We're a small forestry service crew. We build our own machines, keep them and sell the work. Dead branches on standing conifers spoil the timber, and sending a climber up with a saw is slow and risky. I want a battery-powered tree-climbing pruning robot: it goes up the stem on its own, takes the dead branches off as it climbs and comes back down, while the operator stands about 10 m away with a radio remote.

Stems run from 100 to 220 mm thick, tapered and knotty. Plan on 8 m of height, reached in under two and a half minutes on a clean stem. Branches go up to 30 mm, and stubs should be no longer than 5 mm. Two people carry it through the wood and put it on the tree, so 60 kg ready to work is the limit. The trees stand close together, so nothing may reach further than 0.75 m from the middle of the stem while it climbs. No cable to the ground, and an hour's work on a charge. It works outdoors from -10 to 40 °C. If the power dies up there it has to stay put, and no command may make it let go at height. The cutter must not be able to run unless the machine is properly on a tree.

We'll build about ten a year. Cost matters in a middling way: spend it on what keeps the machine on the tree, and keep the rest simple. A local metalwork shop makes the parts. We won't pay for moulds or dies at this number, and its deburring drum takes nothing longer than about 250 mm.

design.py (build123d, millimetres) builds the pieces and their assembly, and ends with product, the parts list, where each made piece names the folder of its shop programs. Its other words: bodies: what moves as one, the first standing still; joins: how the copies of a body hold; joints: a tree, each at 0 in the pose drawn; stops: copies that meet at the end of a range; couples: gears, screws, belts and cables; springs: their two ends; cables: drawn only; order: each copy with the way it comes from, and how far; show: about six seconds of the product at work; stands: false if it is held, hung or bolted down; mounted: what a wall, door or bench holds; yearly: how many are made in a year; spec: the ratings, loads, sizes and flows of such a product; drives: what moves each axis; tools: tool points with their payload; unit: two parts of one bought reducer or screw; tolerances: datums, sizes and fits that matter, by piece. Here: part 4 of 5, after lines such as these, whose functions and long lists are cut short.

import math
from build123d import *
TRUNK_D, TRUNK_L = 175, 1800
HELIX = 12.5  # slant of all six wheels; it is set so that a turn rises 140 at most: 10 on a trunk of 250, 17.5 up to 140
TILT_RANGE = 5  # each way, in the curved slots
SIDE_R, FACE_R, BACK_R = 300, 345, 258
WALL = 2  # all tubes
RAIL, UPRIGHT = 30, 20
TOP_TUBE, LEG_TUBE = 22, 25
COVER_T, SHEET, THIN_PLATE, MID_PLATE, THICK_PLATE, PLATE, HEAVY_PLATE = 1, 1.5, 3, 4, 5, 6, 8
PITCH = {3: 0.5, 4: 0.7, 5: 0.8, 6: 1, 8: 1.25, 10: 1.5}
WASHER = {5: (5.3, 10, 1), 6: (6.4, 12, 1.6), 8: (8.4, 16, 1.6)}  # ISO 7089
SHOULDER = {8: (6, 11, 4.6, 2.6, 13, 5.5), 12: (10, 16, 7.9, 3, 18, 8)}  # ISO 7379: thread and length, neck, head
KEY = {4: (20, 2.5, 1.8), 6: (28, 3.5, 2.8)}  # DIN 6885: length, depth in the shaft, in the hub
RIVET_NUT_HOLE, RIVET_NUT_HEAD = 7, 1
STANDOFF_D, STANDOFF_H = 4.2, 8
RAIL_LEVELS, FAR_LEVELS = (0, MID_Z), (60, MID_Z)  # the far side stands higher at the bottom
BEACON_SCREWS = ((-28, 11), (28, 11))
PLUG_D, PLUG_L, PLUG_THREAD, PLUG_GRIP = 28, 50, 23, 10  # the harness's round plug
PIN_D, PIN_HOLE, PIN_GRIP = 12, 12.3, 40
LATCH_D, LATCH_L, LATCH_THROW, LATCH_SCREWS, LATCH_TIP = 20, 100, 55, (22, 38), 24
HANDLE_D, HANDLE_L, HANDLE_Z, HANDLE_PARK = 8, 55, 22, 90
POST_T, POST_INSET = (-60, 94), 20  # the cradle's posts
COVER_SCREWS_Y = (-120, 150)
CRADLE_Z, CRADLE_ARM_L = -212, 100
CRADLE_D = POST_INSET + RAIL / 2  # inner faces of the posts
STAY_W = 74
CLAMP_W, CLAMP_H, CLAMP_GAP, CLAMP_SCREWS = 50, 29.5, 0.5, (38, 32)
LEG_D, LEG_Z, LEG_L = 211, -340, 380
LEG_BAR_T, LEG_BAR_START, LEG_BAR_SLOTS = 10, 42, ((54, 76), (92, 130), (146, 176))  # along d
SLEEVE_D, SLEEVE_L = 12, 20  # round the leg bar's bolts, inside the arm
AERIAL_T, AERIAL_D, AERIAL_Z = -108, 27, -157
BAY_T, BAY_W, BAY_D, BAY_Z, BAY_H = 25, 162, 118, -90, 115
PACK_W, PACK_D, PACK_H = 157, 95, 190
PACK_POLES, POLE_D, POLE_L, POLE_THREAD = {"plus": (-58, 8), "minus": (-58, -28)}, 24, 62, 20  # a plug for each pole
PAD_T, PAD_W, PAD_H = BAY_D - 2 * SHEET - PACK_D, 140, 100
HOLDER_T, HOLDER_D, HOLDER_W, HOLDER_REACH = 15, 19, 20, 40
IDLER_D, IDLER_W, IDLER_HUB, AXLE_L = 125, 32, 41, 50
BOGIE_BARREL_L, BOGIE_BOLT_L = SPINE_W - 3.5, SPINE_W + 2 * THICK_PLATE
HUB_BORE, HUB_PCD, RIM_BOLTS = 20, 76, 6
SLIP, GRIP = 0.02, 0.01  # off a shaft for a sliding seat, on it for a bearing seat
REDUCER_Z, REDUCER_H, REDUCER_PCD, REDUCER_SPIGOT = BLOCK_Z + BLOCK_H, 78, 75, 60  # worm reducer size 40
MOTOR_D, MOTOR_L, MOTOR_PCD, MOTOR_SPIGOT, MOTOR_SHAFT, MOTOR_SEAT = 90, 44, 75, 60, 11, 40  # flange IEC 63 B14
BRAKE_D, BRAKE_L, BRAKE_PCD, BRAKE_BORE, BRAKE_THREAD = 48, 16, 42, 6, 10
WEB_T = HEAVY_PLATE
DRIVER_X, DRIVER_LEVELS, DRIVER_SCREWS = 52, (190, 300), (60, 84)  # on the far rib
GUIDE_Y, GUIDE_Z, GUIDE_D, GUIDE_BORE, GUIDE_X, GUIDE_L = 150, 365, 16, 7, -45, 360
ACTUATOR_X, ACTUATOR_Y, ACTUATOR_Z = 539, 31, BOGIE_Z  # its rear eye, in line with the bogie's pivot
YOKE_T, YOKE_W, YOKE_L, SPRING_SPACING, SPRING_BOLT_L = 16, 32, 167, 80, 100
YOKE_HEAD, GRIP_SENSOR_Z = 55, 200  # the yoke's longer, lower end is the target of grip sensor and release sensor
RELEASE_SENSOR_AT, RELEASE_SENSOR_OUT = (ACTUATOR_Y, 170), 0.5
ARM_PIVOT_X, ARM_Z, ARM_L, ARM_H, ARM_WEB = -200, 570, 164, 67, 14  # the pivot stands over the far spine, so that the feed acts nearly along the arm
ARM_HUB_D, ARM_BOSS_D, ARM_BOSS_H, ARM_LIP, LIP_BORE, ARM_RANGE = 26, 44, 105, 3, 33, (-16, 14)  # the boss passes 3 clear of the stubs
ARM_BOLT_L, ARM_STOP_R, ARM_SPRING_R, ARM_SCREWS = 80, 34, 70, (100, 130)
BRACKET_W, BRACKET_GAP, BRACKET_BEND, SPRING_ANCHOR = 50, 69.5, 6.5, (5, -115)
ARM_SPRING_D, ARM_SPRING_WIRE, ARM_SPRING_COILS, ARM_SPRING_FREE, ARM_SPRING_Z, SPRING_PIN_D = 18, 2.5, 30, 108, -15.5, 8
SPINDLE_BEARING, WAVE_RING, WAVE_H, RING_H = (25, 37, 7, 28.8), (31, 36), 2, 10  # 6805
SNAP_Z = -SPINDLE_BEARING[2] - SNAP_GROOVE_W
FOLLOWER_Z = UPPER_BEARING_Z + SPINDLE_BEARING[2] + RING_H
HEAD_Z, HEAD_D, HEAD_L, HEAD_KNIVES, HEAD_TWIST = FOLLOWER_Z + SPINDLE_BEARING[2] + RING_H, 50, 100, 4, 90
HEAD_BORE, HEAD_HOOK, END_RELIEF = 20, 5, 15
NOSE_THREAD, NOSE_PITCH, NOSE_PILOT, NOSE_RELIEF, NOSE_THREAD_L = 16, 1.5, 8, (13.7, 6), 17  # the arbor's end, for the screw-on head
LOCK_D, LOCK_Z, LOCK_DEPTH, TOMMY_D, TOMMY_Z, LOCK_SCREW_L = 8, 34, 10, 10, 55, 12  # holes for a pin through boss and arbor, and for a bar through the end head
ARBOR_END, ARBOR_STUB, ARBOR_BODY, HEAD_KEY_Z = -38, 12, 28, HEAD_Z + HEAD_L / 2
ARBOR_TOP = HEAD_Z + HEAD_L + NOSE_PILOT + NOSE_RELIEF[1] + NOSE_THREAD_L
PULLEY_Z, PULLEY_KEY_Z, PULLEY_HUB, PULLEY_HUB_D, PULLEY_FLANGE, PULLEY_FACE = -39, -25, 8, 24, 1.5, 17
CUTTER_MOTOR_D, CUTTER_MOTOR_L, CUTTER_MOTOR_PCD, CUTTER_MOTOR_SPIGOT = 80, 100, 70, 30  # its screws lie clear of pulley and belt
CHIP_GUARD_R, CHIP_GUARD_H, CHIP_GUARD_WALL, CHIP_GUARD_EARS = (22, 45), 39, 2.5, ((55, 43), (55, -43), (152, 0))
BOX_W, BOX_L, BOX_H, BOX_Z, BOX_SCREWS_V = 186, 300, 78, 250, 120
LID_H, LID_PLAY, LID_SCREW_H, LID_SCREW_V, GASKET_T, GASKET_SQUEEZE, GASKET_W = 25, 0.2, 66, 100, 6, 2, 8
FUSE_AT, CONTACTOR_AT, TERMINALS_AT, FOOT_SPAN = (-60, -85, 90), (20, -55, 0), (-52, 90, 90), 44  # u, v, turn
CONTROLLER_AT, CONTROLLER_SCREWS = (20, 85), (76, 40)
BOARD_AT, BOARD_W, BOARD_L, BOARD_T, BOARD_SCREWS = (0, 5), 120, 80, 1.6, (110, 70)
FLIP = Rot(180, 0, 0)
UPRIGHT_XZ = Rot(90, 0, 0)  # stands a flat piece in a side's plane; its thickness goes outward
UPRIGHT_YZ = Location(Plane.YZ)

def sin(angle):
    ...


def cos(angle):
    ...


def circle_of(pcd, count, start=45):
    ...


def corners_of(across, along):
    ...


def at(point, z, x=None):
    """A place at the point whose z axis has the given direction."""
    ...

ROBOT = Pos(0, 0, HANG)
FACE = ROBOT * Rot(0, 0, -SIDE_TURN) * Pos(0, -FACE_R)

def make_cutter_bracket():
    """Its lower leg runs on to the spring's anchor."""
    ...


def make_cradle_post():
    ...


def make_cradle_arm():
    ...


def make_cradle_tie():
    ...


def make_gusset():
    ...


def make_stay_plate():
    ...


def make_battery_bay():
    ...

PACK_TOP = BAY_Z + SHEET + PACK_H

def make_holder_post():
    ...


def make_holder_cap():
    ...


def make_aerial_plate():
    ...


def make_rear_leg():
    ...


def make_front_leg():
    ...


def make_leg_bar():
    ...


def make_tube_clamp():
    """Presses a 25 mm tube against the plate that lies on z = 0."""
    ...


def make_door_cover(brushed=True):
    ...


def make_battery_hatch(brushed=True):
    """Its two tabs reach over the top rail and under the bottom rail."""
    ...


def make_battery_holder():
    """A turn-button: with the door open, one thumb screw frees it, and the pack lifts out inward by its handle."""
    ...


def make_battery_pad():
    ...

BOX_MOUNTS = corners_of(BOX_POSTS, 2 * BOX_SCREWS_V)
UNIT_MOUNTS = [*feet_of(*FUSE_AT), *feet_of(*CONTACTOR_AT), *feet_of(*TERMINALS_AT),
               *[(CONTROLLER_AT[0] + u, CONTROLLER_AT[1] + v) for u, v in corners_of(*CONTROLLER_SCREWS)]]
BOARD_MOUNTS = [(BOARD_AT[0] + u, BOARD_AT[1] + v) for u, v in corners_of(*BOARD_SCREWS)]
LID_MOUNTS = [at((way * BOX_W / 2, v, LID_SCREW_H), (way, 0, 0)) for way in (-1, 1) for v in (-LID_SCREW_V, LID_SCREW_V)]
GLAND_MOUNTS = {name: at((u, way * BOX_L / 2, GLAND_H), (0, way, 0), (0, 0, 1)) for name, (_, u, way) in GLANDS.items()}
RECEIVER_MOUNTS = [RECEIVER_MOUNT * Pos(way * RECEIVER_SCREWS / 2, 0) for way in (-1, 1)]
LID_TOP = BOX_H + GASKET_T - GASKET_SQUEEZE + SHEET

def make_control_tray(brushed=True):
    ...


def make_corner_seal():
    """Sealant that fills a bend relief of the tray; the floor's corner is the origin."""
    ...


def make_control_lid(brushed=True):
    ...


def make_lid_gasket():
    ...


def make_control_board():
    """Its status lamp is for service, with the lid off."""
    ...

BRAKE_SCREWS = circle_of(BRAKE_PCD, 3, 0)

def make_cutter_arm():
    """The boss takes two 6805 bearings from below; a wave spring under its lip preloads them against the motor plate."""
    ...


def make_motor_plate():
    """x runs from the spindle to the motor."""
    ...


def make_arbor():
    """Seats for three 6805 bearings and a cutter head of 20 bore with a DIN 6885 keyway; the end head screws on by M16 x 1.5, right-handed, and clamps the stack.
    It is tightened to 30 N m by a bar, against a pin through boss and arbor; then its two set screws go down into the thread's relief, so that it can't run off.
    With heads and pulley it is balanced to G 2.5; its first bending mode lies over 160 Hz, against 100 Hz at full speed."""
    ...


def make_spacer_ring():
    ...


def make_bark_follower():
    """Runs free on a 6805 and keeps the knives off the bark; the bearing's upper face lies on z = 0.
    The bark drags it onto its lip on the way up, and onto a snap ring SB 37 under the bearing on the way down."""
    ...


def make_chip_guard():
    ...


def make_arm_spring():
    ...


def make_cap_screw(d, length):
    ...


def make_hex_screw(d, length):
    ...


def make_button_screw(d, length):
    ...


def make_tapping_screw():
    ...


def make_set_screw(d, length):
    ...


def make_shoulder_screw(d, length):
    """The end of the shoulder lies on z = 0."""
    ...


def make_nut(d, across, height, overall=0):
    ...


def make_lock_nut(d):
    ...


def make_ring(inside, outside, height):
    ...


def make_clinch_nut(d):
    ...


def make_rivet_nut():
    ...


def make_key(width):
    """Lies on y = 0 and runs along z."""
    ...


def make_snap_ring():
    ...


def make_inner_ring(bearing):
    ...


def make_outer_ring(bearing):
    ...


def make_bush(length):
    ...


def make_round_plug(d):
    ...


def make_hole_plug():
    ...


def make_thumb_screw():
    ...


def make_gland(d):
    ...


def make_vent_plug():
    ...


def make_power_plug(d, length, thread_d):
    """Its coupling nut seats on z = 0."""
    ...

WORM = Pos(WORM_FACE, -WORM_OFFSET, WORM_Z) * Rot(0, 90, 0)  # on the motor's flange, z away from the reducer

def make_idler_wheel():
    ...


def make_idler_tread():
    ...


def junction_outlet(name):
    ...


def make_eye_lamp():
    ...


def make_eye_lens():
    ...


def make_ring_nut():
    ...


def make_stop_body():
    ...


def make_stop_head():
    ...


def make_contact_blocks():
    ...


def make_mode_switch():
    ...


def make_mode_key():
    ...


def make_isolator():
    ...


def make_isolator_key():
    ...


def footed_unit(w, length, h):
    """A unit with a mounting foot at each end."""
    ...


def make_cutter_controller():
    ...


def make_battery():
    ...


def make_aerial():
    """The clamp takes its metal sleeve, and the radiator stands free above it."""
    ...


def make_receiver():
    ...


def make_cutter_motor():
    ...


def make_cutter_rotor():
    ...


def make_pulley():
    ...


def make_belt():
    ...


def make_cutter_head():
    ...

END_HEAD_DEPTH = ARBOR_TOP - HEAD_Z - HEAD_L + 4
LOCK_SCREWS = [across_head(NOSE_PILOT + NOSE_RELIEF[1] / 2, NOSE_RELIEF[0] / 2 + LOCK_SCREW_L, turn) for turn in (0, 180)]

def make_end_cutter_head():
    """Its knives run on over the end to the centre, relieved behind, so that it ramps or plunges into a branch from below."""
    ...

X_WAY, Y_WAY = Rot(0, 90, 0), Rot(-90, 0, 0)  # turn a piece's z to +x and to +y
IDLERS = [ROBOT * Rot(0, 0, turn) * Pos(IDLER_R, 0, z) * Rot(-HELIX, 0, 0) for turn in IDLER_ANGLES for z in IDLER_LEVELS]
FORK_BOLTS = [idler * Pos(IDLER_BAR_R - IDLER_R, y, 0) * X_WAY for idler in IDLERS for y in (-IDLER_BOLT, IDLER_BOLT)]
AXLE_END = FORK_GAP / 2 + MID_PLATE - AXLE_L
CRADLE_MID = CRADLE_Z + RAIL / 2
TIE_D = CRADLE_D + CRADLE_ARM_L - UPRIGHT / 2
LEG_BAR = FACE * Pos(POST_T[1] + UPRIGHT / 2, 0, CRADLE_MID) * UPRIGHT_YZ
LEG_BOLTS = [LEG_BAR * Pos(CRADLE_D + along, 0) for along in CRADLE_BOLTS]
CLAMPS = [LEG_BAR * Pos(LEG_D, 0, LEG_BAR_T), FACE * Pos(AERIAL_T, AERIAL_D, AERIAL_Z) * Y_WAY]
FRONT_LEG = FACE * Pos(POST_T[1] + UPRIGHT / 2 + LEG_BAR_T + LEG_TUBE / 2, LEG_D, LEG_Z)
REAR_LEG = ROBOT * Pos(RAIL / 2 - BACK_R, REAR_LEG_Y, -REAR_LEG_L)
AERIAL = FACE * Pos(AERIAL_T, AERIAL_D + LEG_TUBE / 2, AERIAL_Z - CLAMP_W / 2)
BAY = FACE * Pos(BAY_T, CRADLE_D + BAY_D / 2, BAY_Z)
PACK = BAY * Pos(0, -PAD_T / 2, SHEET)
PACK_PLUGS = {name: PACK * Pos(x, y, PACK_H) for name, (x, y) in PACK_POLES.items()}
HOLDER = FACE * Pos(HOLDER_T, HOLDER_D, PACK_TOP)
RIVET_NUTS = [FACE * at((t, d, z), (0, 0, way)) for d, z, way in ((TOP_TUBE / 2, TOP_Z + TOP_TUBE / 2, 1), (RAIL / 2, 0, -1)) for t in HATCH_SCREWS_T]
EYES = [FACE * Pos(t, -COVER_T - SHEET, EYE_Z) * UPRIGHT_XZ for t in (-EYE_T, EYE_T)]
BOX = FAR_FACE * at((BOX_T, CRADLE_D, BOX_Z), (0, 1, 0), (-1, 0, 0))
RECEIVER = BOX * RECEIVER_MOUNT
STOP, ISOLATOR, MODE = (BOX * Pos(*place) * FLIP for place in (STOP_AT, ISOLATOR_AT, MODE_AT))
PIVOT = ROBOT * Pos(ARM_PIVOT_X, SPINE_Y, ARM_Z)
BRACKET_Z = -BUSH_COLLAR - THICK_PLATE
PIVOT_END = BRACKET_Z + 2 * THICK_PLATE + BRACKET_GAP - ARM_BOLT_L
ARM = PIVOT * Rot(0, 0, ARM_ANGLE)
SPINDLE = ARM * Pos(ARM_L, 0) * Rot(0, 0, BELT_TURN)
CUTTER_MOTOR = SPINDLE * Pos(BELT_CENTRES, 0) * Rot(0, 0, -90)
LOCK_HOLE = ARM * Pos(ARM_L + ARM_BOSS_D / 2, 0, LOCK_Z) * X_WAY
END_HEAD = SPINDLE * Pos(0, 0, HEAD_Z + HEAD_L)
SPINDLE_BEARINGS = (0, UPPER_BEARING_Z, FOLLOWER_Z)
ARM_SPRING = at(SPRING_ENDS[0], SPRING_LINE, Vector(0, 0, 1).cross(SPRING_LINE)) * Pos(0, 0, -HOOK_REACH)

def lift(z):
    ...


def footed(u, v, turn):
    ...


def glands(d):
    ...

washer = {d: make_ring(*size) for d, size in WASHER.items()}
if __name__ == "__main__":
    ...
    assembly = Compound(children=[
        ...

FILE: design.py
        *[bolt * lift(HEAVY_PLATE) * washer[6] for bolt in FORK_BOLTS],  # Fork washer
        *[bolt * lift(HEAVY_PLATE + WASHER[6][2]) * make_hex_screw(6, 25) for bolt in FORK_BOLTS],  # Fork bolt
        *[bolt * lift(-MID_PLATE) * FLIP * make_lock_nut(6) for bolt in FORK_BOLTS],  # Fork nut
        *[idler * make_idler_wheel() for idler in IDLERS],  # Idler wheel
        *[idler * make_idler_tread() for idler in IDLERS],  # Idler tread
        *[idler * lift(AXLE_END) * make_shoulder_screw(PIN_D, AXLE_L) for idler in IDLERS],  # Idler axle
        *[idler * lift(AXLE_END) * FLIP * make_lock_nut(10) for idler in IDLERS],  # Axle nut
        *[FACE * Pos(t, POST_INSET, CRADLE_Z) * make_cradle_post() for t in POST_T],  # Cradle post
        *[FACE * Pos(t, CRADLE_D, CRADLE_MID) * Y_WAY * make_cradle_arm() for t in POST_T],  # Cradle arm
        FACE * at((POST_T[0] + UPRIGHT / 2, TIE_D, CRADLE_MID), (1, 0, 0), (0, -1, 0)) * make_cradle_tie(),  # Cradle tie-1
        *[FACE * Pos(t - THIN_PLATE / 2, CRADLE_D, CRADLE_Z + RAIL) * UPRIGHT_YZ * make_gusset() for t in POST_T],  # Gusset
        FACE * Pos(POST_T[1] - UPRIGHT / 2 - STAY_W, TIE_D + THIN_PLATE / 2, CRADLE_Z + RAIL) * UPRIGHT_XZ * make_stay_plate(),  # Stay plate-1
        BAY * make_battery_bay(),  # Battery bay-1
        FACE * Pos(HOLDER_T, RAIL / 2, RAIL) * make_holder_post(),  # Holder post-1
        FACE * Pos(HOLDER_T, RAIL / 2, PACK_TOP - PLATE) * make_holder_cap(),  # Holder cap-1
        FACE * Pos(AERIAL_T, AERIAL_D, AERIAL_Z) * UPRIGHT_XZ * make_aerial_plate(),  # Aerial plate-1
        REAR_LEG * make_rear_leg(),  # Rear leg-1
        FRONT_LEG * make_front_leg(),  # Front leg-1
        *[end * make_round_plug(LEG_TUBE) for end in (FRONT_LEG * FLIP, REAR_LEG * FLIP, FRONT_LEG * lift(LEG_L))],  # Leg plug
        LEG_BAR * make_leg_bar(),  # Leg bar-1
        *[bolt * lift(LEG_BAR_T) * washer[6] for bolt in LEG_BOLTS],  # Leg bar washer
        *[bolt * lift(LEG_BAR_T + WASHER[6][2]) * make_cap_screw(6, 45) for bolt in LEG_BOLTS],  # Leg bar bolt
        *[bolt * lift(-WALL) * FLIP * make_ring(6.4, SLEEVE_D, SLEEVE_L) for bolt in LEG_BOLTS],  # Leg bar sleeve
        *[bolt * lift(-WALL - SLEEVE_L) * FLIP * make_lock_nut(6) for bolt in LEG_BOLTS],  # Leg bar nut
        *[clamp * make_tube_clamp() for clamp in CLAMPS],  # Tube clamp
        *[clamp * Pos(x, y, CLAMP_GAP + CLAMP_H) * make_cap_screw(5, 35) for clamp in CLAMPS for x, y in corners_of(*CLAMP_SCREWS)],  # Tube clamp screw
        AERIAL * make_aerial(),  # Aerial-1
        ROBOT * make_door_cover(),  # Door cover-1
        *[ROBOT * at((-BACK_R - COVER_T, y, z + RAIL / 2), (-1, 0, 0)) * make_tapping_screw() for y in COVER_SCREWS_Y for z in RAIL_LEVELS],  # Cover screw
        BAY * Pos(0, BAY_D / 2 - SHEET, BAY_H - PAD_H / 2 - 5) * UPRIGHT_XZ * make_battery_pad(),  # Battery pad-1
        PACK * make_battery(),  # Battery-1
        *[pole * make_power_plug(POLE_D, POLE_L, POLE_THREAD) for pole in PACK_PLUGS.values()],  # Battery plug
        HOLDER * make_battery_holder(),  # Battery holder-1
        FACE * make_battery_hatch(),  # Battery hatch-1
        *[nut * make_rivet_nut() for nut in RIVET_NUTS],  # Rivet nut
        *[nut * lift(RIVET_NUT_HEAD + SHEET) * make_button_screw(5, 16) for nut in RIVET_NUTS],  # Hatch screw
        HOLDER * lift(MID_PLATE) * make_thumb_screw(),  # Holder screw-1
        *[eye * make_eye_lamp() for eye in EYES],  # Eye lamp
        *[eye * make_eye_lens() for eye in EYES],  # Eye lens
        *[eye * lift(-SHEET) * FLIP * make_ring_nut() for eye in EYES],  # Eye lamp nut
        BOX * make_control_tray(),  # Control tray-1
        *[BOX * Rot(0, 0, turn) * Pos(-w / 2, -length / 2) * make_corner_seal() for turn, w, length in zip(range(0, 360, 90), (BOX_W, BOX_L) * 2, (BOX_L, BOX_W) * 2)],  # Corner seal
        RECEIVER * make_receiver(),  # Radio receiver-1
        *[BOX * mount * lift(-SHEET) * FLIP * make_clinch_nut(4) for mount in RECEIVER_MOUNTS],  # Receiver nut
        *[BOX * mount * lift(MID_PLATE) * make_cap_screw(4, 8) for mount in RECEIVER_MOUNTS],  # Receiver screw, nylon patch
        BOX * lift(BOX_H - GASKET_SQUEEZE) * make_lid_gasket(),  # Lid gasket-1
        BOX * lift(LID_TOP) * FLIP * make_control_lid(),  # Control lid-1
        *[BOX * mount * lift(-SHEET) * FLIP * make_clinch_nut(4) for mount in LID_MOUNTS],  # Lid nut
        *[BOX * mount * lift(LID_PLAY + SHEET) * make_button_screw(4, 8) for mount in LID_MOUNTS],  # Lid screw, thread lock
        *[BOX * Pos(u, v, SHEET) * make_clinch_nut(5) for u, v in BOX_MOUNTS],  # Box nut
        *[BOX * Pos(u, v, -WALL) * FLIP * make_cap_screw(5, 8) for u, v in BOX_MOUNTS],  # Box screw, thread lock
        *[BOX * Pos(u, v) * FLIP * make_clinch_nut(4) for u, v in UNIT_MOUNTS],  # Unit nut
        *[BOX * Pos(u, v, SHEET + MID_PLATE) * make_cap_screw(4, 8) for u, v in UNIT_MOUNTS],  # Unit screw, thread lock
        footed(*FUSE_AT) * footed_unit(32, 24, 32),  # Main fuse-1
        footed(*CONTACTOR_AT) * footed_unit(33, 32, 48),  # Contactor-1
        footed(*TERMINALS_AT) * footed_unit(32, 30, 48),  # Terminal block-1
        footed(*CONTROLLER_AT, 0) * make_cutter_controller(),  # Cutter controller-1
        *[BOX * Pos(u, v) * make_ring(3, STANDOFF_D, STANDOFF_H) for u, v in BOARD_MOUNTS],  # Board standoff
        BOX * Pos(*BOARD_AT, STANDOFF_H) * make_control_board(),  # Control board-1
        *[BOX * Pos(u, v, STANDOFF_H + BOARD_T) * make_cap_screw(3, 6) for u, v in BOARD_MOUNTS],  # Board screw
        STOP * make_stop_body(),  # Stop button body-1
        STOP * make_stop_head(),  # Stop button head-1
        STOP * lift(-SHEET) * FLIP * make_ring_nut(),  # Stop button nut-1
        STOP * make_contact_blocks(),  # Stop button contacts-1
        ISOLATOR * make_isolator(),  # Isolator-1
        ISOLATOR * make_ring_nut(),  # Isolator nut-1
        ISOLATOR * make_isolator_key(),  # Isolator key-1
        MODE * make_mode_switch(),  # Mode switch-1
        MODE * make_mode_key(),  # Mode key-1
        MODE * lift(-SHEET) * FLIP * make_ring_nut(),  # Mode switch nut-1
        MODE * make_contact_blocks(),  # Mode switch contacts-1
        *[mount * make_gland(25) for mount in glands(25)],  # Cutter gland
        *[mount * lift(-SHEET) * FLIP * make_nut(25, 30, 3) for mount in glands(25)],  # Cutter gland nut
        *[mount * make_gland(20) for mount in glands(20)],  # Large gland
        *[mount * lift(-SHEET) * FLIP * make_nut(20, 24, 3) for mount in glands(20)],  # Large gland nut
        *[mount * make_gland(16) for mount in glands(16)],  # Medium gland
        *[mount * lift(-SHEET) * FLIP * make_nut(16, 19, 3) for mount in glands(16)],  # Medium gland nut
        *[mount * make_gland(12) for mount in glands(12)[:-1]],  # Small gland
        BOX * GLAND_MOUNTS["vent"] * make_vent_plug(),  # Vent plug-1
        *[mount * lift(-SHEET) * FLIP * make_nut(12, 15, 3) for mount in glands(12)],  # Small gland nut
        PIVOT * lift(BRACKET_Z) * make_cutter_bracket(),  # Cutter bracket-1
        PIVOT * lift(PIVOT_END) * make_shoulder_screw(PIN_D, ARM_BOLT_L),  # Arm pivot bolt-1
        PIVOT * lift(PIVOT_END) * FLIP * make_lock_nut(10),  # Arm pivot nut-1
        PIVOT * Pos(*SPRING_ANCHOR, BRACKET_Z) * FLIP * make_shoulder_screw(SPRING_PIN_D, 20),  # Spring anchor-1
        PIVOT * Pos(*SPRING_ANCHOR, BRACKET_Z + THICK_PLATE) * make_nut(6, 10, 5.2),  # Spring anchor nut, thread lock-1
        ARM_SPRING * make_arm_spring(),  # Arm spring-1
        ARM * make_cutter_arm(),  # Cutter arm-1
        *[ARM * end * make_bush(12) for end in (lift(ARM_H), FLIP)],  # Arm bush
        LOCK_HOLE * make_hole_plug(),  # Lock hole plug-1
        ARM * Pos(ARM_SPRING_R, 0) * FLIP * make_shoulder_screw(SPRING_PIN_D, 25),  # Spring pin, thread lock-1
        ARM * Pos(ARM_STOP_R, 0, ARM_H) * make_cap_screw(6, 12),  # Arm stop screw, thread lock-1
        SPINDLE * lift(-THICK_PLATE) * make_motor_plate(),  # Motor plate-1
        *[ARM * Pos(x, 0, -THICK_PLATE) * FLIP * make_cap_screw(6, 16) for x in ARM_SCREWS],  # Motor plate screw, thread lock
        SPINDLE * lift(ARM_BOSS_H - ARM_LIP - WAVE_H) * make_ring(*WAVE_RING, WAVE_H),  # Wave spring-1
        SPINDLE * make_arbor(),  # Arbor-1
        *[SPINDLE * lift(z) * make_inner_ring(SPINDLE_BEARING) for z in SPINDLE_BEARINGS],  # Spindle bearing inner
        *[SPINDLE * lift(z) * make_outer_ring(SPINDLE_BEARING) for z in SPINDLE_BEARINGS],  # Spindle bearing outer
        *[SPINDLE * lift(z - RING_H) * make_spacer_ring() for z in (FOLLOWER_Z, HEAD_Z)],  # Spacer ring
        SPINDLE * lift(FOLLOWER_Z + SPINDLE_BEARING[2]) * make_bark_follower(),  # Bark follower-1
        SPINDLE * lift(FOLLOWER_Z + SPINDLE_BEARING[2] + SNAP_Z + 0.05) * make_snap_ring(),  # Follower snap ring-1
        SPINDLE * Pos(0, HEAD_BORE / 2 - KEY[6][1], HEAD_KEY_Z) * make_key(6),  # Head key-1
        SPINDLE * lift(HEAD_Z) * make_cutter_head(),  # Cutter head-1
        END_HEAD * make_end_cutter_head(),  # End cutter head-1
        *[END_HEAD * screw * make_set_screw(5, LOCK_SCREW_L) for screw in LOCK_SCREWS],  # Head lock screw, thread lock
        SPINDLE * Pos(0, ARBOR_STUB / 2 - KEY[4][1], PULLEY_KEY_Z) * make_key(4),  # Pulley key-1
        SPINDLE * lift(PULLEY_Z) * make_pulley(),  # Spindle pulley-1
        CUTTER_MOTOR * lift(PULLEY_Z) * make_pulley(),  # Motor pulley-1
        *[place * Pos((ARBOR_STUB - SLIP) / 2 + 6, 0, PULLEY_Z + PULLEY_HUB / 2) * X_WAY * make_set_screw(4, 6) for place in (SPINDLE, CUTTER_MOTOR)],  # Pulley screw, thread lock
        SPINDLE * lift(PULLEY_Z + PULLEY_HUB + PULLEY_FLANGE + PULLEY_FACE / 2) * make_belt(),  # Belt-1
        CUTTER_MOTOR * make_cutter_motor(),  # Cutter motor-1
        CUTTER_MOTOR * make_cutter_rotor(),  # Cutter rotor-1
        *[CUTTER_MOTOR * Pos(x, y, -THICK_PLATE) * FLIP * make_button_screw(5, 12) for x, y in circle_of(CUTTER_MOTOR_PCD, 4)],  # Cutter motor screw, thread lock
        SPINDLE * lift(-THICK_PLATE) * make_chip_guard(),  # Chip guard-1
        *[SPINDLE * Pos(x, y, -THICK_PLATE - MID_PLATE) * FLIP * make_cap_screw(4, 10) for x, y in CHIP_GUARD_EARS],  # Chip guard screw, thread lock
    ])


# ---- The product

ALU, ALU_SOFT, ALU_SHEET = "aluminium 6061-T6", "aluminium 6061-T4", "aluminium 5052-H32"


def made(material, finish, *names):
    return {name: {"folder": name.lower().replace(" ", "_"), "material": material, "finish": finish} for name in names}


def standard(size, *names, finish="stainless steel"):
    return {name: {"bought": size, "finish": finish} for name in names}


def unit(sold_as, material, finish, grams, *threads, **more):
    return {"bought": sold_as, "material": material, "finish": finish, "grams": grams, **({"threads": list(threads)} if threads else {}), **more}


def spot(place, *point):
    return [round(c, 3) for c in (place * Pos(*point)).position] if point else [round(c, 3) for c in place.position]


def axis(place, x=0, y=0, z=1):
    return [round(c, 5) for c in (place * Pos(x, y, z)).position - place.position]


def thread(d, place, depth, male=False, pitch=None):
    return {"male": male, "d": d, "pitch": pitch or PITCH[d], "from": spot(place), "to": spot(place, 0, 0, -depth)}


def shoulder_screw(d, length, grams):
    m, long, _, neck, _, _ = SHOULDER[d]
    return unit(f"shoulder screw {d} x {length}, M{m}, ISO 7379, stainless A2", "stainless steel 304", "stainless steel", grams, thread(m, lift(-neck), long - neck, male=True))


def key_piece(width, grams):
    return unit(f"parallel key DIN 6885 A {width} x {width} x {KEY[width][0]}", "steel C45", "steel", grams)


def each(name, count, first=1):
    return [f"{name}-{n}" for n in range(first, first + count)]

def one(*names):
    return [f"{name}-1" for name in names]


def of_unit(k, *names, count=1):
    """The copies that belong to the lower (0) or the upper (1) wheel unit, or to one of the idlers."""
    return [copy for name in names for copy in each(name, count, k * count + 1)]


ACTUATOR_NAME = "electric linear actuator 24 V, 1500 N, 6 mm/s, stroke 220, self-locking, with hand-crank override, built-in driver with a wired enable for retracting, position sensor, CAN, IP66"
REDUCER_NAME = "worm reducer size 40, 80:1, 33 N m, self-locking, hollow shaft 18, input IEC 63 B14"
MOTOR_NAME = "brushless flat motor 24 V, 300 W, 3000 rpm, 0.95 N m, flange IEC 63 B14, with Hall sensors and rear shaft, IP65"
BRAKE_NAME = "spring-applied brake 0.6 N m, 24 V, 6000 rpm, bore 6, 48 x 16"
MAGNET_NAME = "encoder magnet 6 x 2.5, magnetised across, in an aluminium carrier for a 6 mm shaft"
IDLER_NAME = "rubber-tyred guide wheel 125 x 32 with sealed ball bearings, bore 12, hub 41, 90 kg"
CUTTER_MOTOR_NAME = "brushless motor 24 V, 1 kW, 6000 rpm, 80 x 100, with Hall sensor encoder, thermistor and rear shaft, IP65"
STOP_NAME = "emergency stop button, mushroom 40, for a 22 mm hole, 2 NC, IP65"
ISOLATOR_NAME = "battery isolator switch 100 A, 500 A for 10 s, 32 V, with removable key, IP65"
MODE_NAME = "key selector switch for a 22 mm hole, two fixed positions, 1 NO and 1 NC, IP65"
EYE_NAME = "signal lamp 22 mm, LED ring, 24 V, 0.5 W, amber, with potted leads, IP65"
LATCH_NAME = "screw-on spring latch 12 mm, throw 55, with side handle and hold-open slot"
SCOUT_NAME = "laser distance sensor M18 x 1, 24 V, 50 to 1000 mm, 1 kHz, class 1, IP67, with two nuts"
RELEASE_NAME = "inductive proximity sensor M18 x 1, 24 V, normally closed, flush, 8 mm range on all metals (factor 1), IP67, with nut"
GLAND_NAMES = {25: "Cutter", 20: "Large", 16: "Medium", 12: "Small"}
RING_NUT_THREAD = thread(22, lift(5), 5, pitch=1.5)
PROXIMITY_THREAD = thread(12, Pos(), 50, male=True, pitch=1)


def brake_threads(length):
    return [thread(3, Pos(x, y, length), BRAKE_THREAD) for x, y in BRAKE_SCREWS]


PIECES = {
    "Trunk": {"bought": "trunk of a standing conifer", "prop": True, "material": "pine", "finish": "#6b5654 paint"},
    **made(ALU, "aluminium", "Joint post", "Nose post", "Near rail", "Far rail", "Bow stub", "Guide arm", "Hinge barrel", "Latch barrel", "Long upright", "Box upright",
           "Short upright", "Cradle post", "Cradle arm", "Cradle tie", "Rear leg", "Front leg", "Nose plate", "Guide gusset", "Guide plate", "Guide hanger",
           "Anchor plate", "Guard tab", "Brace tab", "Hinge lug", "Stop lug", "Stop bracket", "Latch lug", "Idler bar", "Aerial plate", "Leg bar",
           "Tube clamp", "Yoke", "Clevis", "Bearing block", "Wheel hub", "Cutter arm", "Motor plate", "Bark follower", "Spring guide", "Junction plate",
           "Door spine", "Cutter post", "Branch sensor tab", "Bogie lug", "Bogie beam", "Bogie barrel", "Bogie stop", "Idler tab", "Holder post", "Holder cap", "Brake cover"),
    **made(ALU_SOFT, "aluminium", "Nose bow", "Top rail", "Door bottom rail", "Door middle rail", "Door top rail"),
    **made(ALU_SHEET, "aluminium", "Post cap", "Beacon tab", "Sensor tab", "Gusset", "Stay plate", "Battery bay", "Battery holder",
           "Cutter bracket", "Idler fork", "Control tray", "Control lid"),
    **made(ALU_SHEET, "white paint", "Near panel", "Far panel", "Door cover"),
    **made(ALU_SHEET, "black paint", "Nose guard", "Battery hatch", "Near rib", "Far rib", "Rim half"),
    **made(ALU, "black paint", "Brace"),
    "Carriage web": {"folder": "carriage_web", "material": ALU, "finish": "black paint", "threads": [thread(12, Pos(ACTUATOR_Y, GRIP_SENSOR_Z, WEB_T), WEB_T, pitch=1),
                                                                                                            thread(18, Pos(*RELEASE_SENSOR_AT, WEB_T), WEB_T, pitch=1)]},
    "Lower seal cover": {"folder": "seal_cover", "material": ALU, "finish": "black anodised"},
    "Upper seal cover": {"folder": "seal_cover", "material": ALU, "finish": "anodised aluminium"},
    **made("steel C45", "zinc steel", "Wheel shaft", "End washer", "Spacer ring"),
    "Arbor": {"folder": "arbor", "material": "steel C45", "finish": "zinc steel", "threads": [thread(NOSE_THREAD, lift(ARBOR_TOP), NOSE_THREAD_L, male=True, pitch=NOSE_PITCH)]},
    **made("stainless steel 304", "stainless steel", "Eye pin"),
    **made("spring steel", "zinc steel", "Clamp spring", "Arm spring"),
    **made("PA12", "black plastic", "Foot", "Chip guard", "Sensor hood"),
    **made("foam", "black foam", "Lid gasket", "Battery pad"),
    **made("FR4", "green", "Control board"),
    **standard("ISO4762 M3x6", "Board screw"),
    **standard("ISO4762 M3x35", "Brake screw, thread lock"),
    **standard("ISO4762 M4x8", "Unit screw, thread lock", "Receiver screw, nylon patch"),
    **standard("ISO4762 M4x10", "Chip guard screw, thread lock"),
    **standard("ISO4762 M4x16", "Junction screw, nylon patch"),
    **standard("ISO4762 M5x8", "Box screw, thread lock"),
    **standard("ISO4762 M5x10", "Latch screw, thread lock"),
    **standard("ISO4762 M5x12", "Hood screw, thread lock"),
    **standard("ISO4762 M5x16", "Linear bush screw, thread lock"),
    **standard("ISO4762 M5x35", "Tube clamp screw"),
    **standard("ISO4762 M5x50", "Wheel motor screw, thread lock"),
    **standard("ISO4762 M6x12", "Brace screw, thread lock", "Arm stop screw, thread lock", "Rim screw, thread lock"),
    **standard("ISO4762 M6x16", "Clevis screw, thread lock", "Motor plate screw, thread lock"),
    **standard("ISO4762 M6x45", "Foot bolt", "Leg bar bolt"),
    **standard("ISO4762 M6x90", "Reducer screw, thread lock"),
    **standard("ISO4762 M8x20", "Door stop screw, thread lock", "Hub screw, thread lock"),
    **standard("ISO4762 M8x22", "Tilt screw"),
    **standard("ISO4017 M6x25", "Fork bolt"),
    **standard("ISO4017 M8x20", "Guide screw, thread lock"),
    **standard("ISO7380 M4x8", "Lid screw, thread lock"),
    **standard("ISO7380 M4x10", "Beacon screw", "Driver screw, thread lock"),
    **standard("ISO7380 M5x10", "Guard screw, thread lock"),
    **standard("ISO7380 M5x12", "Cutter motor screw, thread lock"),
    **standard("ISO7380 M5x16", "Clip screw", "Hatch screw"),
    **standard("ISO4026 M4x6", "Pulley screw, thread lock"),
    **standard("ISO4026 M5x12", "Head lock screw, thread lock"),
    **standard("TAPPING 4.2x13", "Cover screw", "Rail clip screw", "Splitter screw", "Post screw", "Nose post screw"),
    **standard("ISO7040 M5", "Clip nut"),
    **standard("ISO7040 M6", "Foot nut", "Fork nut", "Leg bar nut"),
    **standard("ISO7040 M10", "Hinge nut", "Axle nut", "Arm pivot nut", "Bogie nut"),
    **standard("ISO4032 M6", "Spring anchor nut, thread lock"),
    **standard("ISO4035 M12x1", "Sensor nut", "Grip sensor nut"),
    **standard("ISO7089 M5", "Hood washer"),
    **standard("ISO7089 M6", "Fork washer", "Leg bar washer"),
    **standard("ISO7089 M8", "Tilt washer", "Door stop washer"),
    **standard("ISO2338 10x22", "Tilt dowel"),
    **standard("DIN6799 5", "Eye pin clip"),
    **standard("CLINCH M4", "Lid nut", "Unit nut", "Receiver nut"),
    **standard("CLINCH M5", "Box nut"),
    **standard("STANDOFF M3x8", "Board standoff"),
    **standard("BEARING 6005", "Main bearing inner", "Main bearing outer", finish="steel"),
    **standard("BEARING 6805", "Spindle bearing inner", "Spindle bearing outer", finish="steel"),
    **standard("BEARING 6004", "Tail bearing inner", "Tail bearing outer", finish="steel"),
    "Hinge bolt": shoulder_screw(PIN_D, PIN_GRIP, 58),
    "Idler axle": shoulder_screw(PIN_D, AXLE_L, 67),
    "Bogie bolt": shoulder_screw(PIN_D, BOGIE_BOLT_L, 67),
    "Arm pivot bolt": shoulder_screw(PIN_D, ARM_BOLT_L, 93),
    "Spring bolt, thread lock": shoulder_screw(PIN_D, SPRING_BOLT_L, 111),
    "Spring anchor": shoulder_screw(SPRING_PIN_D, 20, 15),
    "Spring pin, thread lock": shoulder_screw(SPRING_PIN_D, 25, 17),
    "Hub key": key_piece(6, 7.6), "Head key": key_piece(6, 7.6), "Reducer key": key_piece(6, 7.6), "Pulley key": key_piece(4, 2.4),
    "Main circlip": unit("shaft circlip DIN 471 25 x 1.2, groove 23.9 x 1.3", "spring steel", "blackened steel", 1.9, flexible=True),
    "Tail circlip": unit("shaft circlip DIN 471 20 x 1.2, groove 19 x 1.3", "spring steel", "blackened steel", 1.3, flexible=True),
    "Follower snap ring": unit("snap ring for bores SB 37 x 1.5, groove 38.2 x 1.6, zinc flake", "spring steel", "zinc steel", 2.8, flexible=True),
    "Rivet nut": unit("blind rivet nut M5, flat head, sheet 0.5-3, steel", "zinc steel", "zinc steel", 1.6, thread(5, lift(RIVET_NUT_HEAD), RIVET_NUT_HEAD + 11.9)),
    **dict.fromkeys(("Barrel bush", "Arm bush"), unit("flanged plain bush 12 x 14 x 12, flange 20, plastic", "filled pa6 with solid lubricant", "dark grey plastic", 0.9)),
    "Web bush": unit("flanged plain bush 12 x 14 x 9, flange 20, plastic", "filled pa6 with solid lubricant", "dark grey plastic", 0.8),
    "Leg bar sleeve": unit("aluminium round spacer M6 x 20, plain, outside 12", "aluminium", "aluminium", 4.4),
    "Post plug": unit("ribbed tube end plug for tube 70 x 35 x 2", "polyethylene", "black plastic", 10),
    "Rail plug": unit("ribbed tube end plug for tube 30 x 30 x 2", "polyethylene", "black plastic", 4),
    "Top rail plug": unit("ribbed tube end plug for tube dia. 22 x 2", "polyethylene", "black plastic", 2),
    "Leg plug": unit("ribbed tube end plug for tube dia. 25 x 2", "polyethylene", "black plastic", 3),
    "Harness clip": unit("nylon P-clip 13 mm, 12 wide, M5, black", "pa6", "black plastic", 1.6),
    "Cable clip": unit("nylon P-clip 18 mm, 12 wide, M5, black", "pa6", "black plastic", 2),
    "Lamp lead clip": unit("nylon P-clip 5 mm, 12 wide, M5, black", "pa6", "black plastic", 1),
    "Lock hole plug": unit("rubber sealing plug for an 8 mm hole", "rubber", "black rubber", 0.4),
    "Cover O-ring": unit("O-ring 50 x 2, nbr", "rubber", "black rubber", 0.6),
    "Lead seal": unit("rubber cable grommet for a 7 mm hole, sealing on a 4 mm cable", "rubber", "black rubber", 0.3),
    "Holder screw": unit("knurled thumb screw DIN 464 M6 x 12", "stainless steel", "stainless steel", 28, thread(6, Pos(), 12, male=True)),
    "Corner seal": unit("bead of MS polymer sealant", "rubber", "grey rubber", 1),
    "Grommet": unit("rubber grommet for a 25 mm hole, 25 x 19, 3 mm panel", "rubber", "dark grey rubber", 3, flexible=True),
    "Shaft seal": unit("rotary shaft seal 30 x 47 x 7, type AS, nbr", "rubber", "black rubber", 15),
    "Wave spring": unit("bearing preload wave spring 36 x 31, 3 mm free, 130 N at 2 mm, stainless", "stainless spring steel", "stainless steel", 2),
    "Latch pin": unit(LATCH_NAME, "stainless steel 304", "stainless steel", 100),
    "Latch housing": unit(LATCH_NAME, "aluminium 6061", "aluminium", 55),
    "Guide rod": unit("hardened and ground hollow guide shaft 16 h6 x 360, bore 7, stainless, one end tapped M8", "stainless steel 420", "chrome", 453, thread(8, lift(GUIDE_L), 20)),
    "Linear bush": unit("linear ball bush 16 x 32 x 103, triple length, with centre flange, sealed, stainless, 1230 N", "stainless steel", "stainless steel", 390),
    "Load washer": unit("load washer cell 12 x 30 x 8, 2 kN, 5 V bridge, IP65", "stainless steel", "stainless steel", 35),
    "Actuator housing": unit(ACTUATOR_NAME, "aluminium and zinc", "dark grey paint", 850),
    "Actuator rod": unit(ACTUATOR_NAME, "stainless steel", "chrome", 425),
    "Reducer case": unit(REDUCER_NAME, "aluminium", "dark grey paint", 1400,
                         *[thread(6, at((x, y, REDUCER_Z), (0, 0, -1)), 14) for x, y in circle_of(REDUCER_PCD, 4)],
                         *[thread(5, WORM * Pos(x, y), 10) for x, y in circle_of(MOTOR_PCD, 4)]),
    "Oil plug": unit(REDUCER_NAME, "brass", "brass", 20),
    "Reducer wheel": unit(REDUCER_NAME, "bronze", "bronze", 650),
    "Reducer worm": unit(REDUCER_NAME, "hardened steel", "steel", 230),
    "Wheel motor": unit(MOTOR_NAME, "steel", "black paint", 780, *brake_threads(MOTOR_L)),
    "Wheel rotor": unit(MOTOR_NAME, "steel", "steel", 370),
    "Brake body": unit(BRAKE_NAME, "mild steel S235", "zinc steel", 135),
    "Brake disc": unit(BRAKE_NAME, "steel hub, aluminium disc with linings", "black linings", 13),
    "Encoder": unit("on-axis magnetic encoder, 12 bit, 5 V, for a magnet up to 3 mm away, IP67", "pa6", "black plastic", 20),
    "Magnet carrier": unit(MAGNET_NAME, "aluminium", "aluminium", 2.2),
    "Encoder magnet": unit(MAGNET_NAME, "neodymium magnet", "nickel", 0.5),
    "Wheel driver": unit("brushless motor driver 24 V, 15 A, 30 A peak, CAN, with safe torque off, brake output and bridge input, IP65", "aluminium", "black paint", 280,
                         *[thread(4, at((x, y, 0), (0, 0, -1)), 9) for x, y in corners_of(*DRIVER_SCREWS)]),
    "Tyre": unit("puncture-proof tyre 2.50-4, rubber casing filled with polyurethane foam, 220 x 65, 100 kg", "rubber", "black rubber", 950),
    "Idler wheel": unit(IDLER_NAME, "pa6", "black plastic", 142),
    "Idler tread": unit(IDLER_NAME, "rubber", "black rubber", 177),
    "Beacon": unit("amber LED flashing lamp 24 V, 3 W, 80 x 40, brass M4 inserts, IP67", "pc", "#e0780f plastic", 55, *[thread(4, Pos(s, d), 8) for s, d in BEACON_SCREWS]),
    "Junction box": unit("sealed junction box 110 x 80 x 40 with terminal block 40 A, fuse 5 A, M23 socket, one M20 and two M12 cable glands, IP67", "pc", "black plastic", 230,
                         thread(PLUG_THREAD, junction_outlet("harness") * lift(PLUG_GRIP), PLUG_GRIP, male=True, pitch=1)),
    "Harness plug": unit("keyed round plug M23, 2 x 45 A and 8 signal contacts, IP67", "pa6", "black plastic", 45, thread(PLUG_THREAD, FLIP, PLUG_GRIP, pitch=1)),
    "Battery plug": unit("single-pole battery plug 120 A for 16 mm2, keyed by pole, touch-proof, with screw collar M20, IP67", "pa6", "black plastic", 45, thread(POLE_THREAD, FLIP, PLUG_GRIP, pitch=1)),
    "Eye lamp": unit(EYE_NAME, "pa6", "black plastic", 14, thread(22, Pos(), 27, male=True, pitch=1.5)),
    "Eye lens": unit(EYE_NAME, "pc", "#e8963c plastic", 3),
    "Eye lamp nut": unit(EYE_NAME, "pa6", "black plastic", 2, RING_NUT_THREAD),
    "Latch sensor": unit("inductive proximity sensor M12, 24 V, 4 mm range on all metals (factor 1), IP67", "brass", "nickel", 25, PROXIMITY_THREAD),
    "Grip sensor": unit("inductive proximity sensor M12, 24 V, normally closed, flush, 4 mm range on all metals (factor 1), IP67", "brass", "nickel", 25, PROXIMITY_THREAD),
    "Release sensor": unit(RELEASE_NAME, "brass", "nickel", 50, thread(18, Pos(), 50, male=True, pitch=1)),
    "Release sensor nut": unit(RELEASE_NAME, "brass", "nickel", 8, thread(18, lift(4), 4, pitch=1)),
    "Branch sensor": unit(SCOUT_NAME, "brass", "nickel", 55, thread(18, Pos(), 55, male=True, pitch=1)),
    "Branch sensor nut": unit(SCOUT_NAME, "brass", "nickel", 8, thread(18, lift(4), 4, pitch=1)),
    "Sensor splitter": unit("sensor distribution box, four M12 sockets, three of them in series, 24 V, IP67", "pa6", "black plastic", 70),
    "Radio receiver": unit("radio remote control safety receiver 24 V, CAN, two stop relays (PL d, stop category 1, open on loss of link) and one function relay, IP67, in a set with hand transmitter", "abs", "black plastic", 210),
    "Aerial": unit("radio aerial 868 MHz with lead, radome 22 x 85 on a mounting sleeve 25 x 55, IP67", "abs", "black plastic", 70),
    "Battery": unit("lithium-ion battery pack 25.2 V, 30 Ah, 100 A, 180 A for 10 s, with handle, fuse, protection board and thermistor, IP65", "abs", "dark grey plastic", 4000,
                    *[thread(POLE_THREAD, Pos(x, y, PACK_H + PLUG_GRIP), PLUG_GRIP, male=True, pitch=1) for x, y in PACK_POLES.values()]),
    "Main fuse": unit("fuse holder with slow bolt-in fuse 100 A, 32 V", "pa6", "black plastic", 45),
    "Contactor": unit("sealed contactor 100 A, 200 A for 3 min, coil 24 V, 4 W", "pa6", "black plastic", 190),
    "Terminal block": unit("power distribution terminal block, 2 poles, 125 A, with one way fused at 40 A", "pa6", "grey plastic", 80),
    "Cutter controller": unit("brushless motor controller 24 V, 50 A, 90 A peak, CAN, with two safe torque off inputs, enable input and brake output", "aluminium", "black paint", 260),
    "Stop button body": unit(STOP_NAME, "pa6", "black plastic", 14, thread(22, lift(-0.5), 12.5, male=True, pitch=1.5)),
    "Stop button head": unit(STOP_NAME, "pa6", "red plastic", 14),
    "Stop button nut": unit(STOP_NAME, "pa6", "grey plastic", 4, RING_NUT_THREAD),
    "Stop button contacts": unit(STOP_NAME, "pa6", "grey plastic", 28),
    "Isolator": unit(ISOLATOR_NAME, "pa6", "black plastic", 110, thread(22, lift(12), 12, male=True, pitch=1.5)),
    "Isolator nut": unit(ISOLATOR_NAME, "pa6", "black plastic", 4, RING_NUT_THREAD),
    "Isolator key": unit(ISOLATOR_NAME, "pa6", "red plastic", 10),
    "Mode switch": unit(MODE_NAME, "pa6", "black plastic", 25, thread(22, lift(-0.5), 12.5, male=True, pitch=1.5)),
    "Mode key": unit(MODE_NAME, "brass", "nickel", 20),
    "Mode switch nut": unit(MODE_NAME, "pa6", "grey plastic", 4, RING_NUT_THREAD),
    "Mode switch contacts": unit(MODE_NAME, "pa6", "grey plastic", 28),
    **{f"{size} gland": unit(f"cable gland M{d} x 1.5, IP68", "pa6", "black plastic", d / 2, thread(d, Pos(), 8, male=True, pitch=1.5)) for d, size in GLAND_NAMES.items()},
    **{f"{size} gland nut": unit(f"gland lock nut M{d} x 1.5", "brass", "nickel", round(d * d / 80, 1), thread(d, lift(3), 3, pitch=1.5)) for d, size in GLAND_NAMES.items()},
    "Vent plug": unit("membrane vent plug M12 x 1.5, IP68", "pa6", "black plastic", 3, thread(12, Pos(), 8, male=True, pitch=1.5)),
    "Cutter motor": unit(CUTTER_MOTOR_NAME, "aluminium", "black paint", 1300, *brake_threads(CUTTER_MOTOR_L),
                         *[thread(5, at((x, y, 0), (0, 0, -1)), 9) for x, y in circle_of(CUTTER_MOTOR_PCD, 4)]),
    "Cutter rotor": unit(CUTTER_MOTOR_NAME, "steel", "steel", 700),
    **dict.fromkeys(("Spindle pulley", "Motor pulley"), unit("timing pulley HTD 5M, 20 teeth, 15 mm belt, bore 12, keyway", "aluminium 6061", "aluminium", 40,
                                                            thread(4, Pos(PULLEY_HUB_D / 2, 0, PULLEY_HUB / 2) * X_WAY, 6))),
    "Belt": unit("timing belt round-tooth HTD 5M, 5 mm pitch, 15 wide, endless, 300 long, 60 teeth", "rubber", "black rubber", 15, flexible=True),
    "Cutter head": unit("spiral cutter head 50 x 100, bore 20 with keyway, four carbide knives, 12000 rpm", "aluminium body with carbide knives", "steel", 400),
    "End cutter head": unit("spiral screw-on cutter head 50 x 100, centre cutting, M16 x 1.5 with pilot 20, tommy hole 10, two M5 locking holes, four carbide knives, 12000 rpm",
                            "aluminium body with carbide knives", "steel", 450, *[thread(5, screw * lift(2), LOCK_SCREW_L) for screw in LOCK_SCREWS],
                            thread(NOSE_THREAD, lift(NOSE_PILOT + 1) * FLIP, END_HEAD_DEPTH - NOSE_PILOT - 1, pitch=NOSE_PITCH)),
}

WHEEL_NAMES = ("lower", "upper")
BODIES = {
    "tree": ["Trunk-1"],
    "frame": [*one("Nose post", "Top rail", "Beacon tab", "Beacon", "Foot", "Foot bolt", "Foot nut", "Brace", "Nose guard", "Clevis", "Actuator housing", "Eye pin", "Eye pin clip",
                   "Bow stub", "Near panel", "Far panel", "Junction plate", "Junction box", "Harness plug", "Hinge barrel", "Rail clip screw",
                   "Lamp lead clip"), *each("Nose post screw", 2),
              *of_unit(0, "Joint post", "Near rail", "Far rail", "Nose bow", "Nose plate", "Guide arm", "Guide plate", "Guide hanger", "Anchor plate", "Brace tab",
                       "Post plug", "Top rail plug", "Brace screw, thread lock", "Clip screw", "Clip nut", "Beacon screw",
                       "Guide rod", "Guide screw, thread lock", "Stop bracket", "Door stop washer", "Door stop screw, thread lock", count=2),
              *of_unit(0, "Post cap", "Guard tab", "Guard screw, thread lock", "Harness clip", "Latch barrel", count=3),
              *of_unit(0, "Clevis screw, thread lock", "Junction screw, nylon patch", "Post screw", "Guide gusset", count=4), *each("Barrel bush", 8)],
    "yoke": ["Actuator rod-1", "Yoke-1", "Eye pin-2", "Eye pin clip-2", *of_unit(0, "Spring bolt, thread lock", "Spring guide", "Clamp spring", count=2)],
    "carriage": [*one("Carriage web", "Near rib", "Far rib", "Grommet", "Grip sensor", "Grip sensor nut", "Release sensor", "Release sensor nut"), *of_unit(0, "Load washer", "Web bush", "Linear bush", "Wheel driver", count=2),
                 *of_unit(0, "Linear bush screw, thread lock", "Driver screw, thread lock", count=8)],
    **{f"{name} unit": [f"{name.title()} seal cover-1", *of_unit(k, "Tilt washer", "Tilt screw", count=2), *of_unit(k, "Brake screw, thread lock", count=3),
                        *of_unit(k, "Bearing block", "Tilt dowel", "Shaft seal", "Main bearing outer", "Tail bearing outer", "Reducer case", "Wheel motor", "Brake body", "Encoder",
                                 "Brake cover", "Cover O-ring", "Lead seal", "Oil plug"),
                        *of_unit(k, "Reducer screw, thread lock", "Wheel motor screw, thread lock", count=4)]
       for k, name in enumerate(WHEEL_NAMES)},
    **{f"{name} wheel": [*of_unit(k, "Wheel shaft", "Main bearing inner", "Main circlip", "Tail bearing inner", "Tail circlip", "Reducer key", "Hub key", "Reducer wheel",
                                  "Wheel hub", "Tyre", "End washer", "Hub screw, thread lock"), *of_unit(k, "Rim half", count=2), *of_unit(k, "Rim screw, thread lock", count=RIM_BOLTS)]
       for k, name in enumerate(WHEEL_NAMES)},
    **{f"{name} rotor": of_unit(k, "Wheel rotor", "Reducer worm", "Brake disc", "Magnet carrier", "Encoder magnet") for k, name in enumerate(WHEEL_NAMES)},
    "door": [*one("Door bottom rail", "Door middle rail", "Door top rail", "Cutter post", "Cradle tie", "Stay plate", "Battery bay", "Aerial plate", "Aerial", "Rear leg",
                  "Front leg", "Leg bar", "Radio receiver", "Door cover", "Battery", "Battery pad", "Battery holder", "Holder post", "Holder cap", "Holder screw",
                  "Battery hatch", "Control tray", "Lid gasket", "Control lid", "Main fuse", "Branch sensor tab", "Branch sensor", "Sensor splitter",
                  "Contactor", "Terminal block", "Cutter controller", "Control board", "Stop button body", "Stop button nut", "Stop button contacts", "Isolator", "Isolator nut",
                  "Cutter gland", "Cutter gland nut", "Large gland", "Large gland nut", "Vent plug", "Sensor hood", "Mode switch", "Mode switch nut", "Mode switch contacts",
                  "Cutter bracket", "Arm pivot bolt", "Arm pivot nut", "Spring anchor", "Spring anchor nut, thread lock", "Arm spring"),
             *of_unit(0, "Long upright", "Box upright", "Door spine", "Hinge bolt", "Hinge nut", "Bogie bolt", "Bogie nut", "Stop lug", "Latch lug", "Latch housing",
                      "Cradle post", "Cradle arm", "Gusset", "Leg bar washer", "Leg bar bolt", "Leg bar sleeve", "Leg bar nut", "Tube clamp", "Eye lamp", "Eye lens", "Eye lamp nut",
                      "Branch sensor nut", "Splitter screw", "Receiver nut", "Receiver screw, nylon patch", "Battery plug", "Hood washer", "Hood screw, thread lock", count=2),
             *of_unit(0, "Short upright", "Leg plug", "Medium gland", "Medium gland nut", "Small gland", "Sensor tab", "Latch sensor", count=3),
             *of_unit(0, "Rail plug", "Cover screw", "Hatch screw", "Rivet nut", "Lid nut", "Lid screw, thread lock", "Box nut", "Box screw, thread lock", "Board standoff",
                      "Board screw", "Hinge lug", "Bogie lug", "Latch screw, thread lock", "Small gland nut", "Corner seal", count=4),
             *each("Top rail plug", 2, 3), *each("Harness clip", 2, 4), *each("Cable clip", 5), *each("Rail clip screw", 7, 2), *each("Sensor nut", 6),
             *each("Tube clamp screw", 8), *of_unit(0, "Unit nut", "Unit screw, thread lock", count=len(UNIT_MOUNTS))],
    "bogie": ["Bogie beam-1", "Bogie barrel-1", "Latch barrel-4", *each("Idler bar", 2), *of_unit(0, "Idler tab", "Bogie stop", count=4), *each("Barrel bush", 4, 9)],
    **{f"fork {k + 1}": [*of_unit(k, "Idler fork", "Idler axle", "Axle nut"), *of_unit(k, "Fork washer", "Fork bolt", "Fork nut", count=2)] for k in range(4)},
    **{f"idler {k + 1}": of_unit(k, "Idler wheel", "Idler tread") for k in range(4)},
    **{f"{name} latch pin": of_unit(k, "Latch pin") for k, name in enumerate(WHEEL_NAMES)},
    "stop button": ["Stop button head-1"],
    "isolator key": ["Isolator key-1"],
    "mode key": ["Mode key-1"],
    "cutter arm": [*one("Cutter arm", "Spring pin, thread lock", "Arm stop screw, thread lock", "Motor plate", "Wave spring", "Belt", "Cutter motor", "Chip guard", "Lock hole plug"),
                   *of_unit(2, "Brake body", "Brake cover", "Cover O-ring", "Lead seal"), *of_unit(2, "Brake screw, thread lock", count=3),
                   *of_unit(0, "Arm bush", "Motor plate screw, thread lock", "Spindle bearing outer", count=2), *each("Chip guard screw, thread lock", 3), *each("Cutter motor screw, thread lock", 4)],
    "spindle": [*one("Arbor", "Cutter head", "End cutter head", "Head key", "Pulley key", "Spindle pulley", "Pulley screw, thread lock"),
                *each("Spacer ring", 2), *each("Spindle bearing inner", 3), *each("Head lock screw, thread lock", 2)],
    "cutter rotor": ["Cutter rotor-1", "Motor pulley-1", "Pulley screw, thread lock-2", "Brake disc-3"],
    "bark follower": ["Bark follower-1", "Spindle bearing outer-3", "Follower snap ring-1"],
}


def joined(kind, first, *others):
    return [[first, other, kind] for other in others]


def paired(kind, first, second, count):
    return [[a, b, kind] for a, b in zip(each(first, count), each(second, count))]


DOOR_RAILS = one("Door bottom rail", "Door middle rail")
DOOR_POSTS = of_unit(0, "Long upright", "Box upright", "Door spine", count=2)
JOINS = [  # all welds are TIG; panels and cover are bonded with structural acrylic
    *joined("weld", "Nose post-1", "Post cap-3", "Brace tab-2", "Junction plate-1", *of_unit(0, "Near rail", "Nose bow", "Nose plate", "Anchor plate", count=2), *each("Guard tab", 3)),
    *joined("weld", "Joint post-1", "Post cap-1", "Guide arm-1", "Brace tab-1", "Hinge barrel-1", "Latch barrel-1", *of_unit(0, "Near rail", "Stop bracket", count=2)),
    *joined("weld", "Joint post-2", "Post cap-2", "Guide arm-2", *each("Far rail", 2), *each("Latch barrel", 2, 2)),
    *joined("weld", "Bow stub-1", "Far rail-1", "Nose bow-1"), ["Far rail-2", "Nose bow-2", "weld"],
    *paired("weld", "Far rail", "Nose plate", 2), *paired("weld", "Guide arm", "Guide plate", 2),
    *[[f"{name}-{k + 1}", gusset, "weld"] for name in ("Joint post", "Guide arm") for k in (0, 1) for gusset in of_unit(k, "Guide gusset", count=2)],
    ["Near rail-2", "Guide hanger-1", "weld"], ["Far rail-2", "Guide hanger-2", "weld"],
    *joined("weld", "Top rail-1", "Beacon tab-1", *each("Post cap", 3)),
    *joined("weld", "Carriage web-1", "Near rib-1", "Far rib-1"),
    *joined("weld", DOOR_RAILS[0], *DOOR_POSTS, "Rear leg-1", "Holder post-1", *each("Cradle post", 2), "Stop lug-1", "Latch lug-1", "Hinge lug-1", "Hinge lug-3"),
    *joined("weld", DOOR_RAILS[1], *DOOR_POSTS, "Sensor tab-1", "Cutter post-1", *each("Short upright", 3), "Stop lug-2", "Latch lug-2", "Hinge lug-2", "Hinge lug-4"),
    *joined("weld", "Door top rail-1", "Cutter post-1", "Branch sensor tab-1", *each("Short upright", 3)), ["Cutter post-1", "Cutter bracket-1", "weld"],
    ["Hinge lug-3", "Sensor tab-2", "weld"], ["Hinge lug-4", "Sensor tab-3", "weld"], ["Holder post-1", "Holder cap-1", "weld"],
    *[[f"{first}-{k + 1}", second, "weld"] for first, name in (("Door spine", "Bogie lug"), ("Idler bar", "Idler tab")) for k in (0, 1) for second in of_unit(k, name, count=2)],
    *joined("weld", "Bogie beam-1", "Bogie barrel-1", "Latch barrel-4", *each("Idler bar", 2), *each("Bogie stop", 4)),
    *paired("weld", "Cradle post", "Cradle arm", 2), *paired("weld", "Cradle post", "Gusset", 2), *paired("weld", "Cradle arm", "Gusset", 2),
    *joined("weld", "Cradle tie-1", "Stay plate-1", *each("Cradle arm", 2)), *joined("weld", "Battery bay-1", "Stay plate-1", *each("Cradle post", 2)),
    ["Cradle post-1", "Aerial plate-1", "weld"],
    *joined("glue", "Near panel-1", "Joint post-1", "Nose post-1", *each("Near rail", 2)), *joined("glue", "Far panel-1", "Joint post-2", *each("Far rail", 2)),
    *joined("glue", "Door cover-1", *DOOR_RAILS, "Long upright-1", "Short upright-1"), ["Control lid-1", "Lid gasket-1", "glue"],
    *joined("glue", "Control tray-1", *each("Corner seal", 4)), ["Battery bay-1", "Battery pad-1", "glue"],
    *[[barrel, bush, "press"] for k, barrel in enumerate(["Hinge barrel-1", *each("Latch barrel", 4), "Bogie barrel-1"]) for bush in of_unit(k, "Barrel bush", count=2)],
    *joined("press", "Cutter arm-1", *each("Arm bush", 2)), *joined("press", "Carriage web-1", *each("Web bush", 2)),
    *paired("press", "Joint post", "Post plug", 2), *joined("press", "Front leg-1", "Leg plug-1", "Leg plug-3"), ["Rear leg-1", "Leg plug-2", "press"],
    *joined("press", "Top rail-1", *each("Top rail plug", 2)), *joined("press", "Door top rail-1", *each("Top rail plug", 2, 3)),
    *joined("press", DOOR_RAILS[0], *each("Rail plug", 2)), *joined("press", DOOR_RAILS[1], *each("Rail plug", 2, 3)),
    *joined("crimp", "Door top rail-1", *each("Rivet nut", 2)), *joined("crimp", DOOR_RAILS[0], *each("Rivet nut", 2, 3)),
    *joined("press", "Control tray-1", *of_unit(0, "Lid nut", "Box nut", "Board standoff", count=4), *each("Unit nut", len(UNIT_MOUNTS)), *each("Receiver nut", 2)),
    *paired("press", "Bearing block", "Tilt dowel", 2), *paired("press", "Wheel shaft", "Main bearing inner", 2), *paired("press", "Wheel shaft", "Tail bearing inner", 2),
    ["Lower seal cover-1", "Shaft seal-1", "press"], ["Upper seal cover-1", "Shaft seal-2", "press"],
    *joined("press", "Arbor-1", *each("Spindle bearing inner", 3)), ["Bark follower-1", "Spindle bearing outer-3", "press"],
    *paired("press", "Brake cover", "Lead seal", 3), *paired("glue", "Wheel rotor", "Magnet carrier", 2), ["Cutter arm-1", "Lock hole plug-1", "press"],
    ["Tube clamp-1", "Front leg-1", "clamp"], ["Tube clamp-2", "Aerial-1", "clamp"],
]


def joint(name, kind, on, place, moves=None, **more):
    return {"name": name, "type": kind, "on": on, "moves": moves or name, "at": spot(place), "axis": axis(place), **more}


RISE = math.pi * TRUNK_D * sin(HELIX) / cos(HELIX)  # for each turn round the trunk
UNLATCHED = {f"{name} latch pin.slide": LATCH_THROW for name in WHEEL_NAMES}
PARKED = {f"{name} latch pin.turn": HANDLE_PARK for name in WHEEL_NAMES}
DOOR_OPEN = {**UNLATCHED, "door": 40}
TILTS = [-TILT_RANGE, TILT_RANGE]
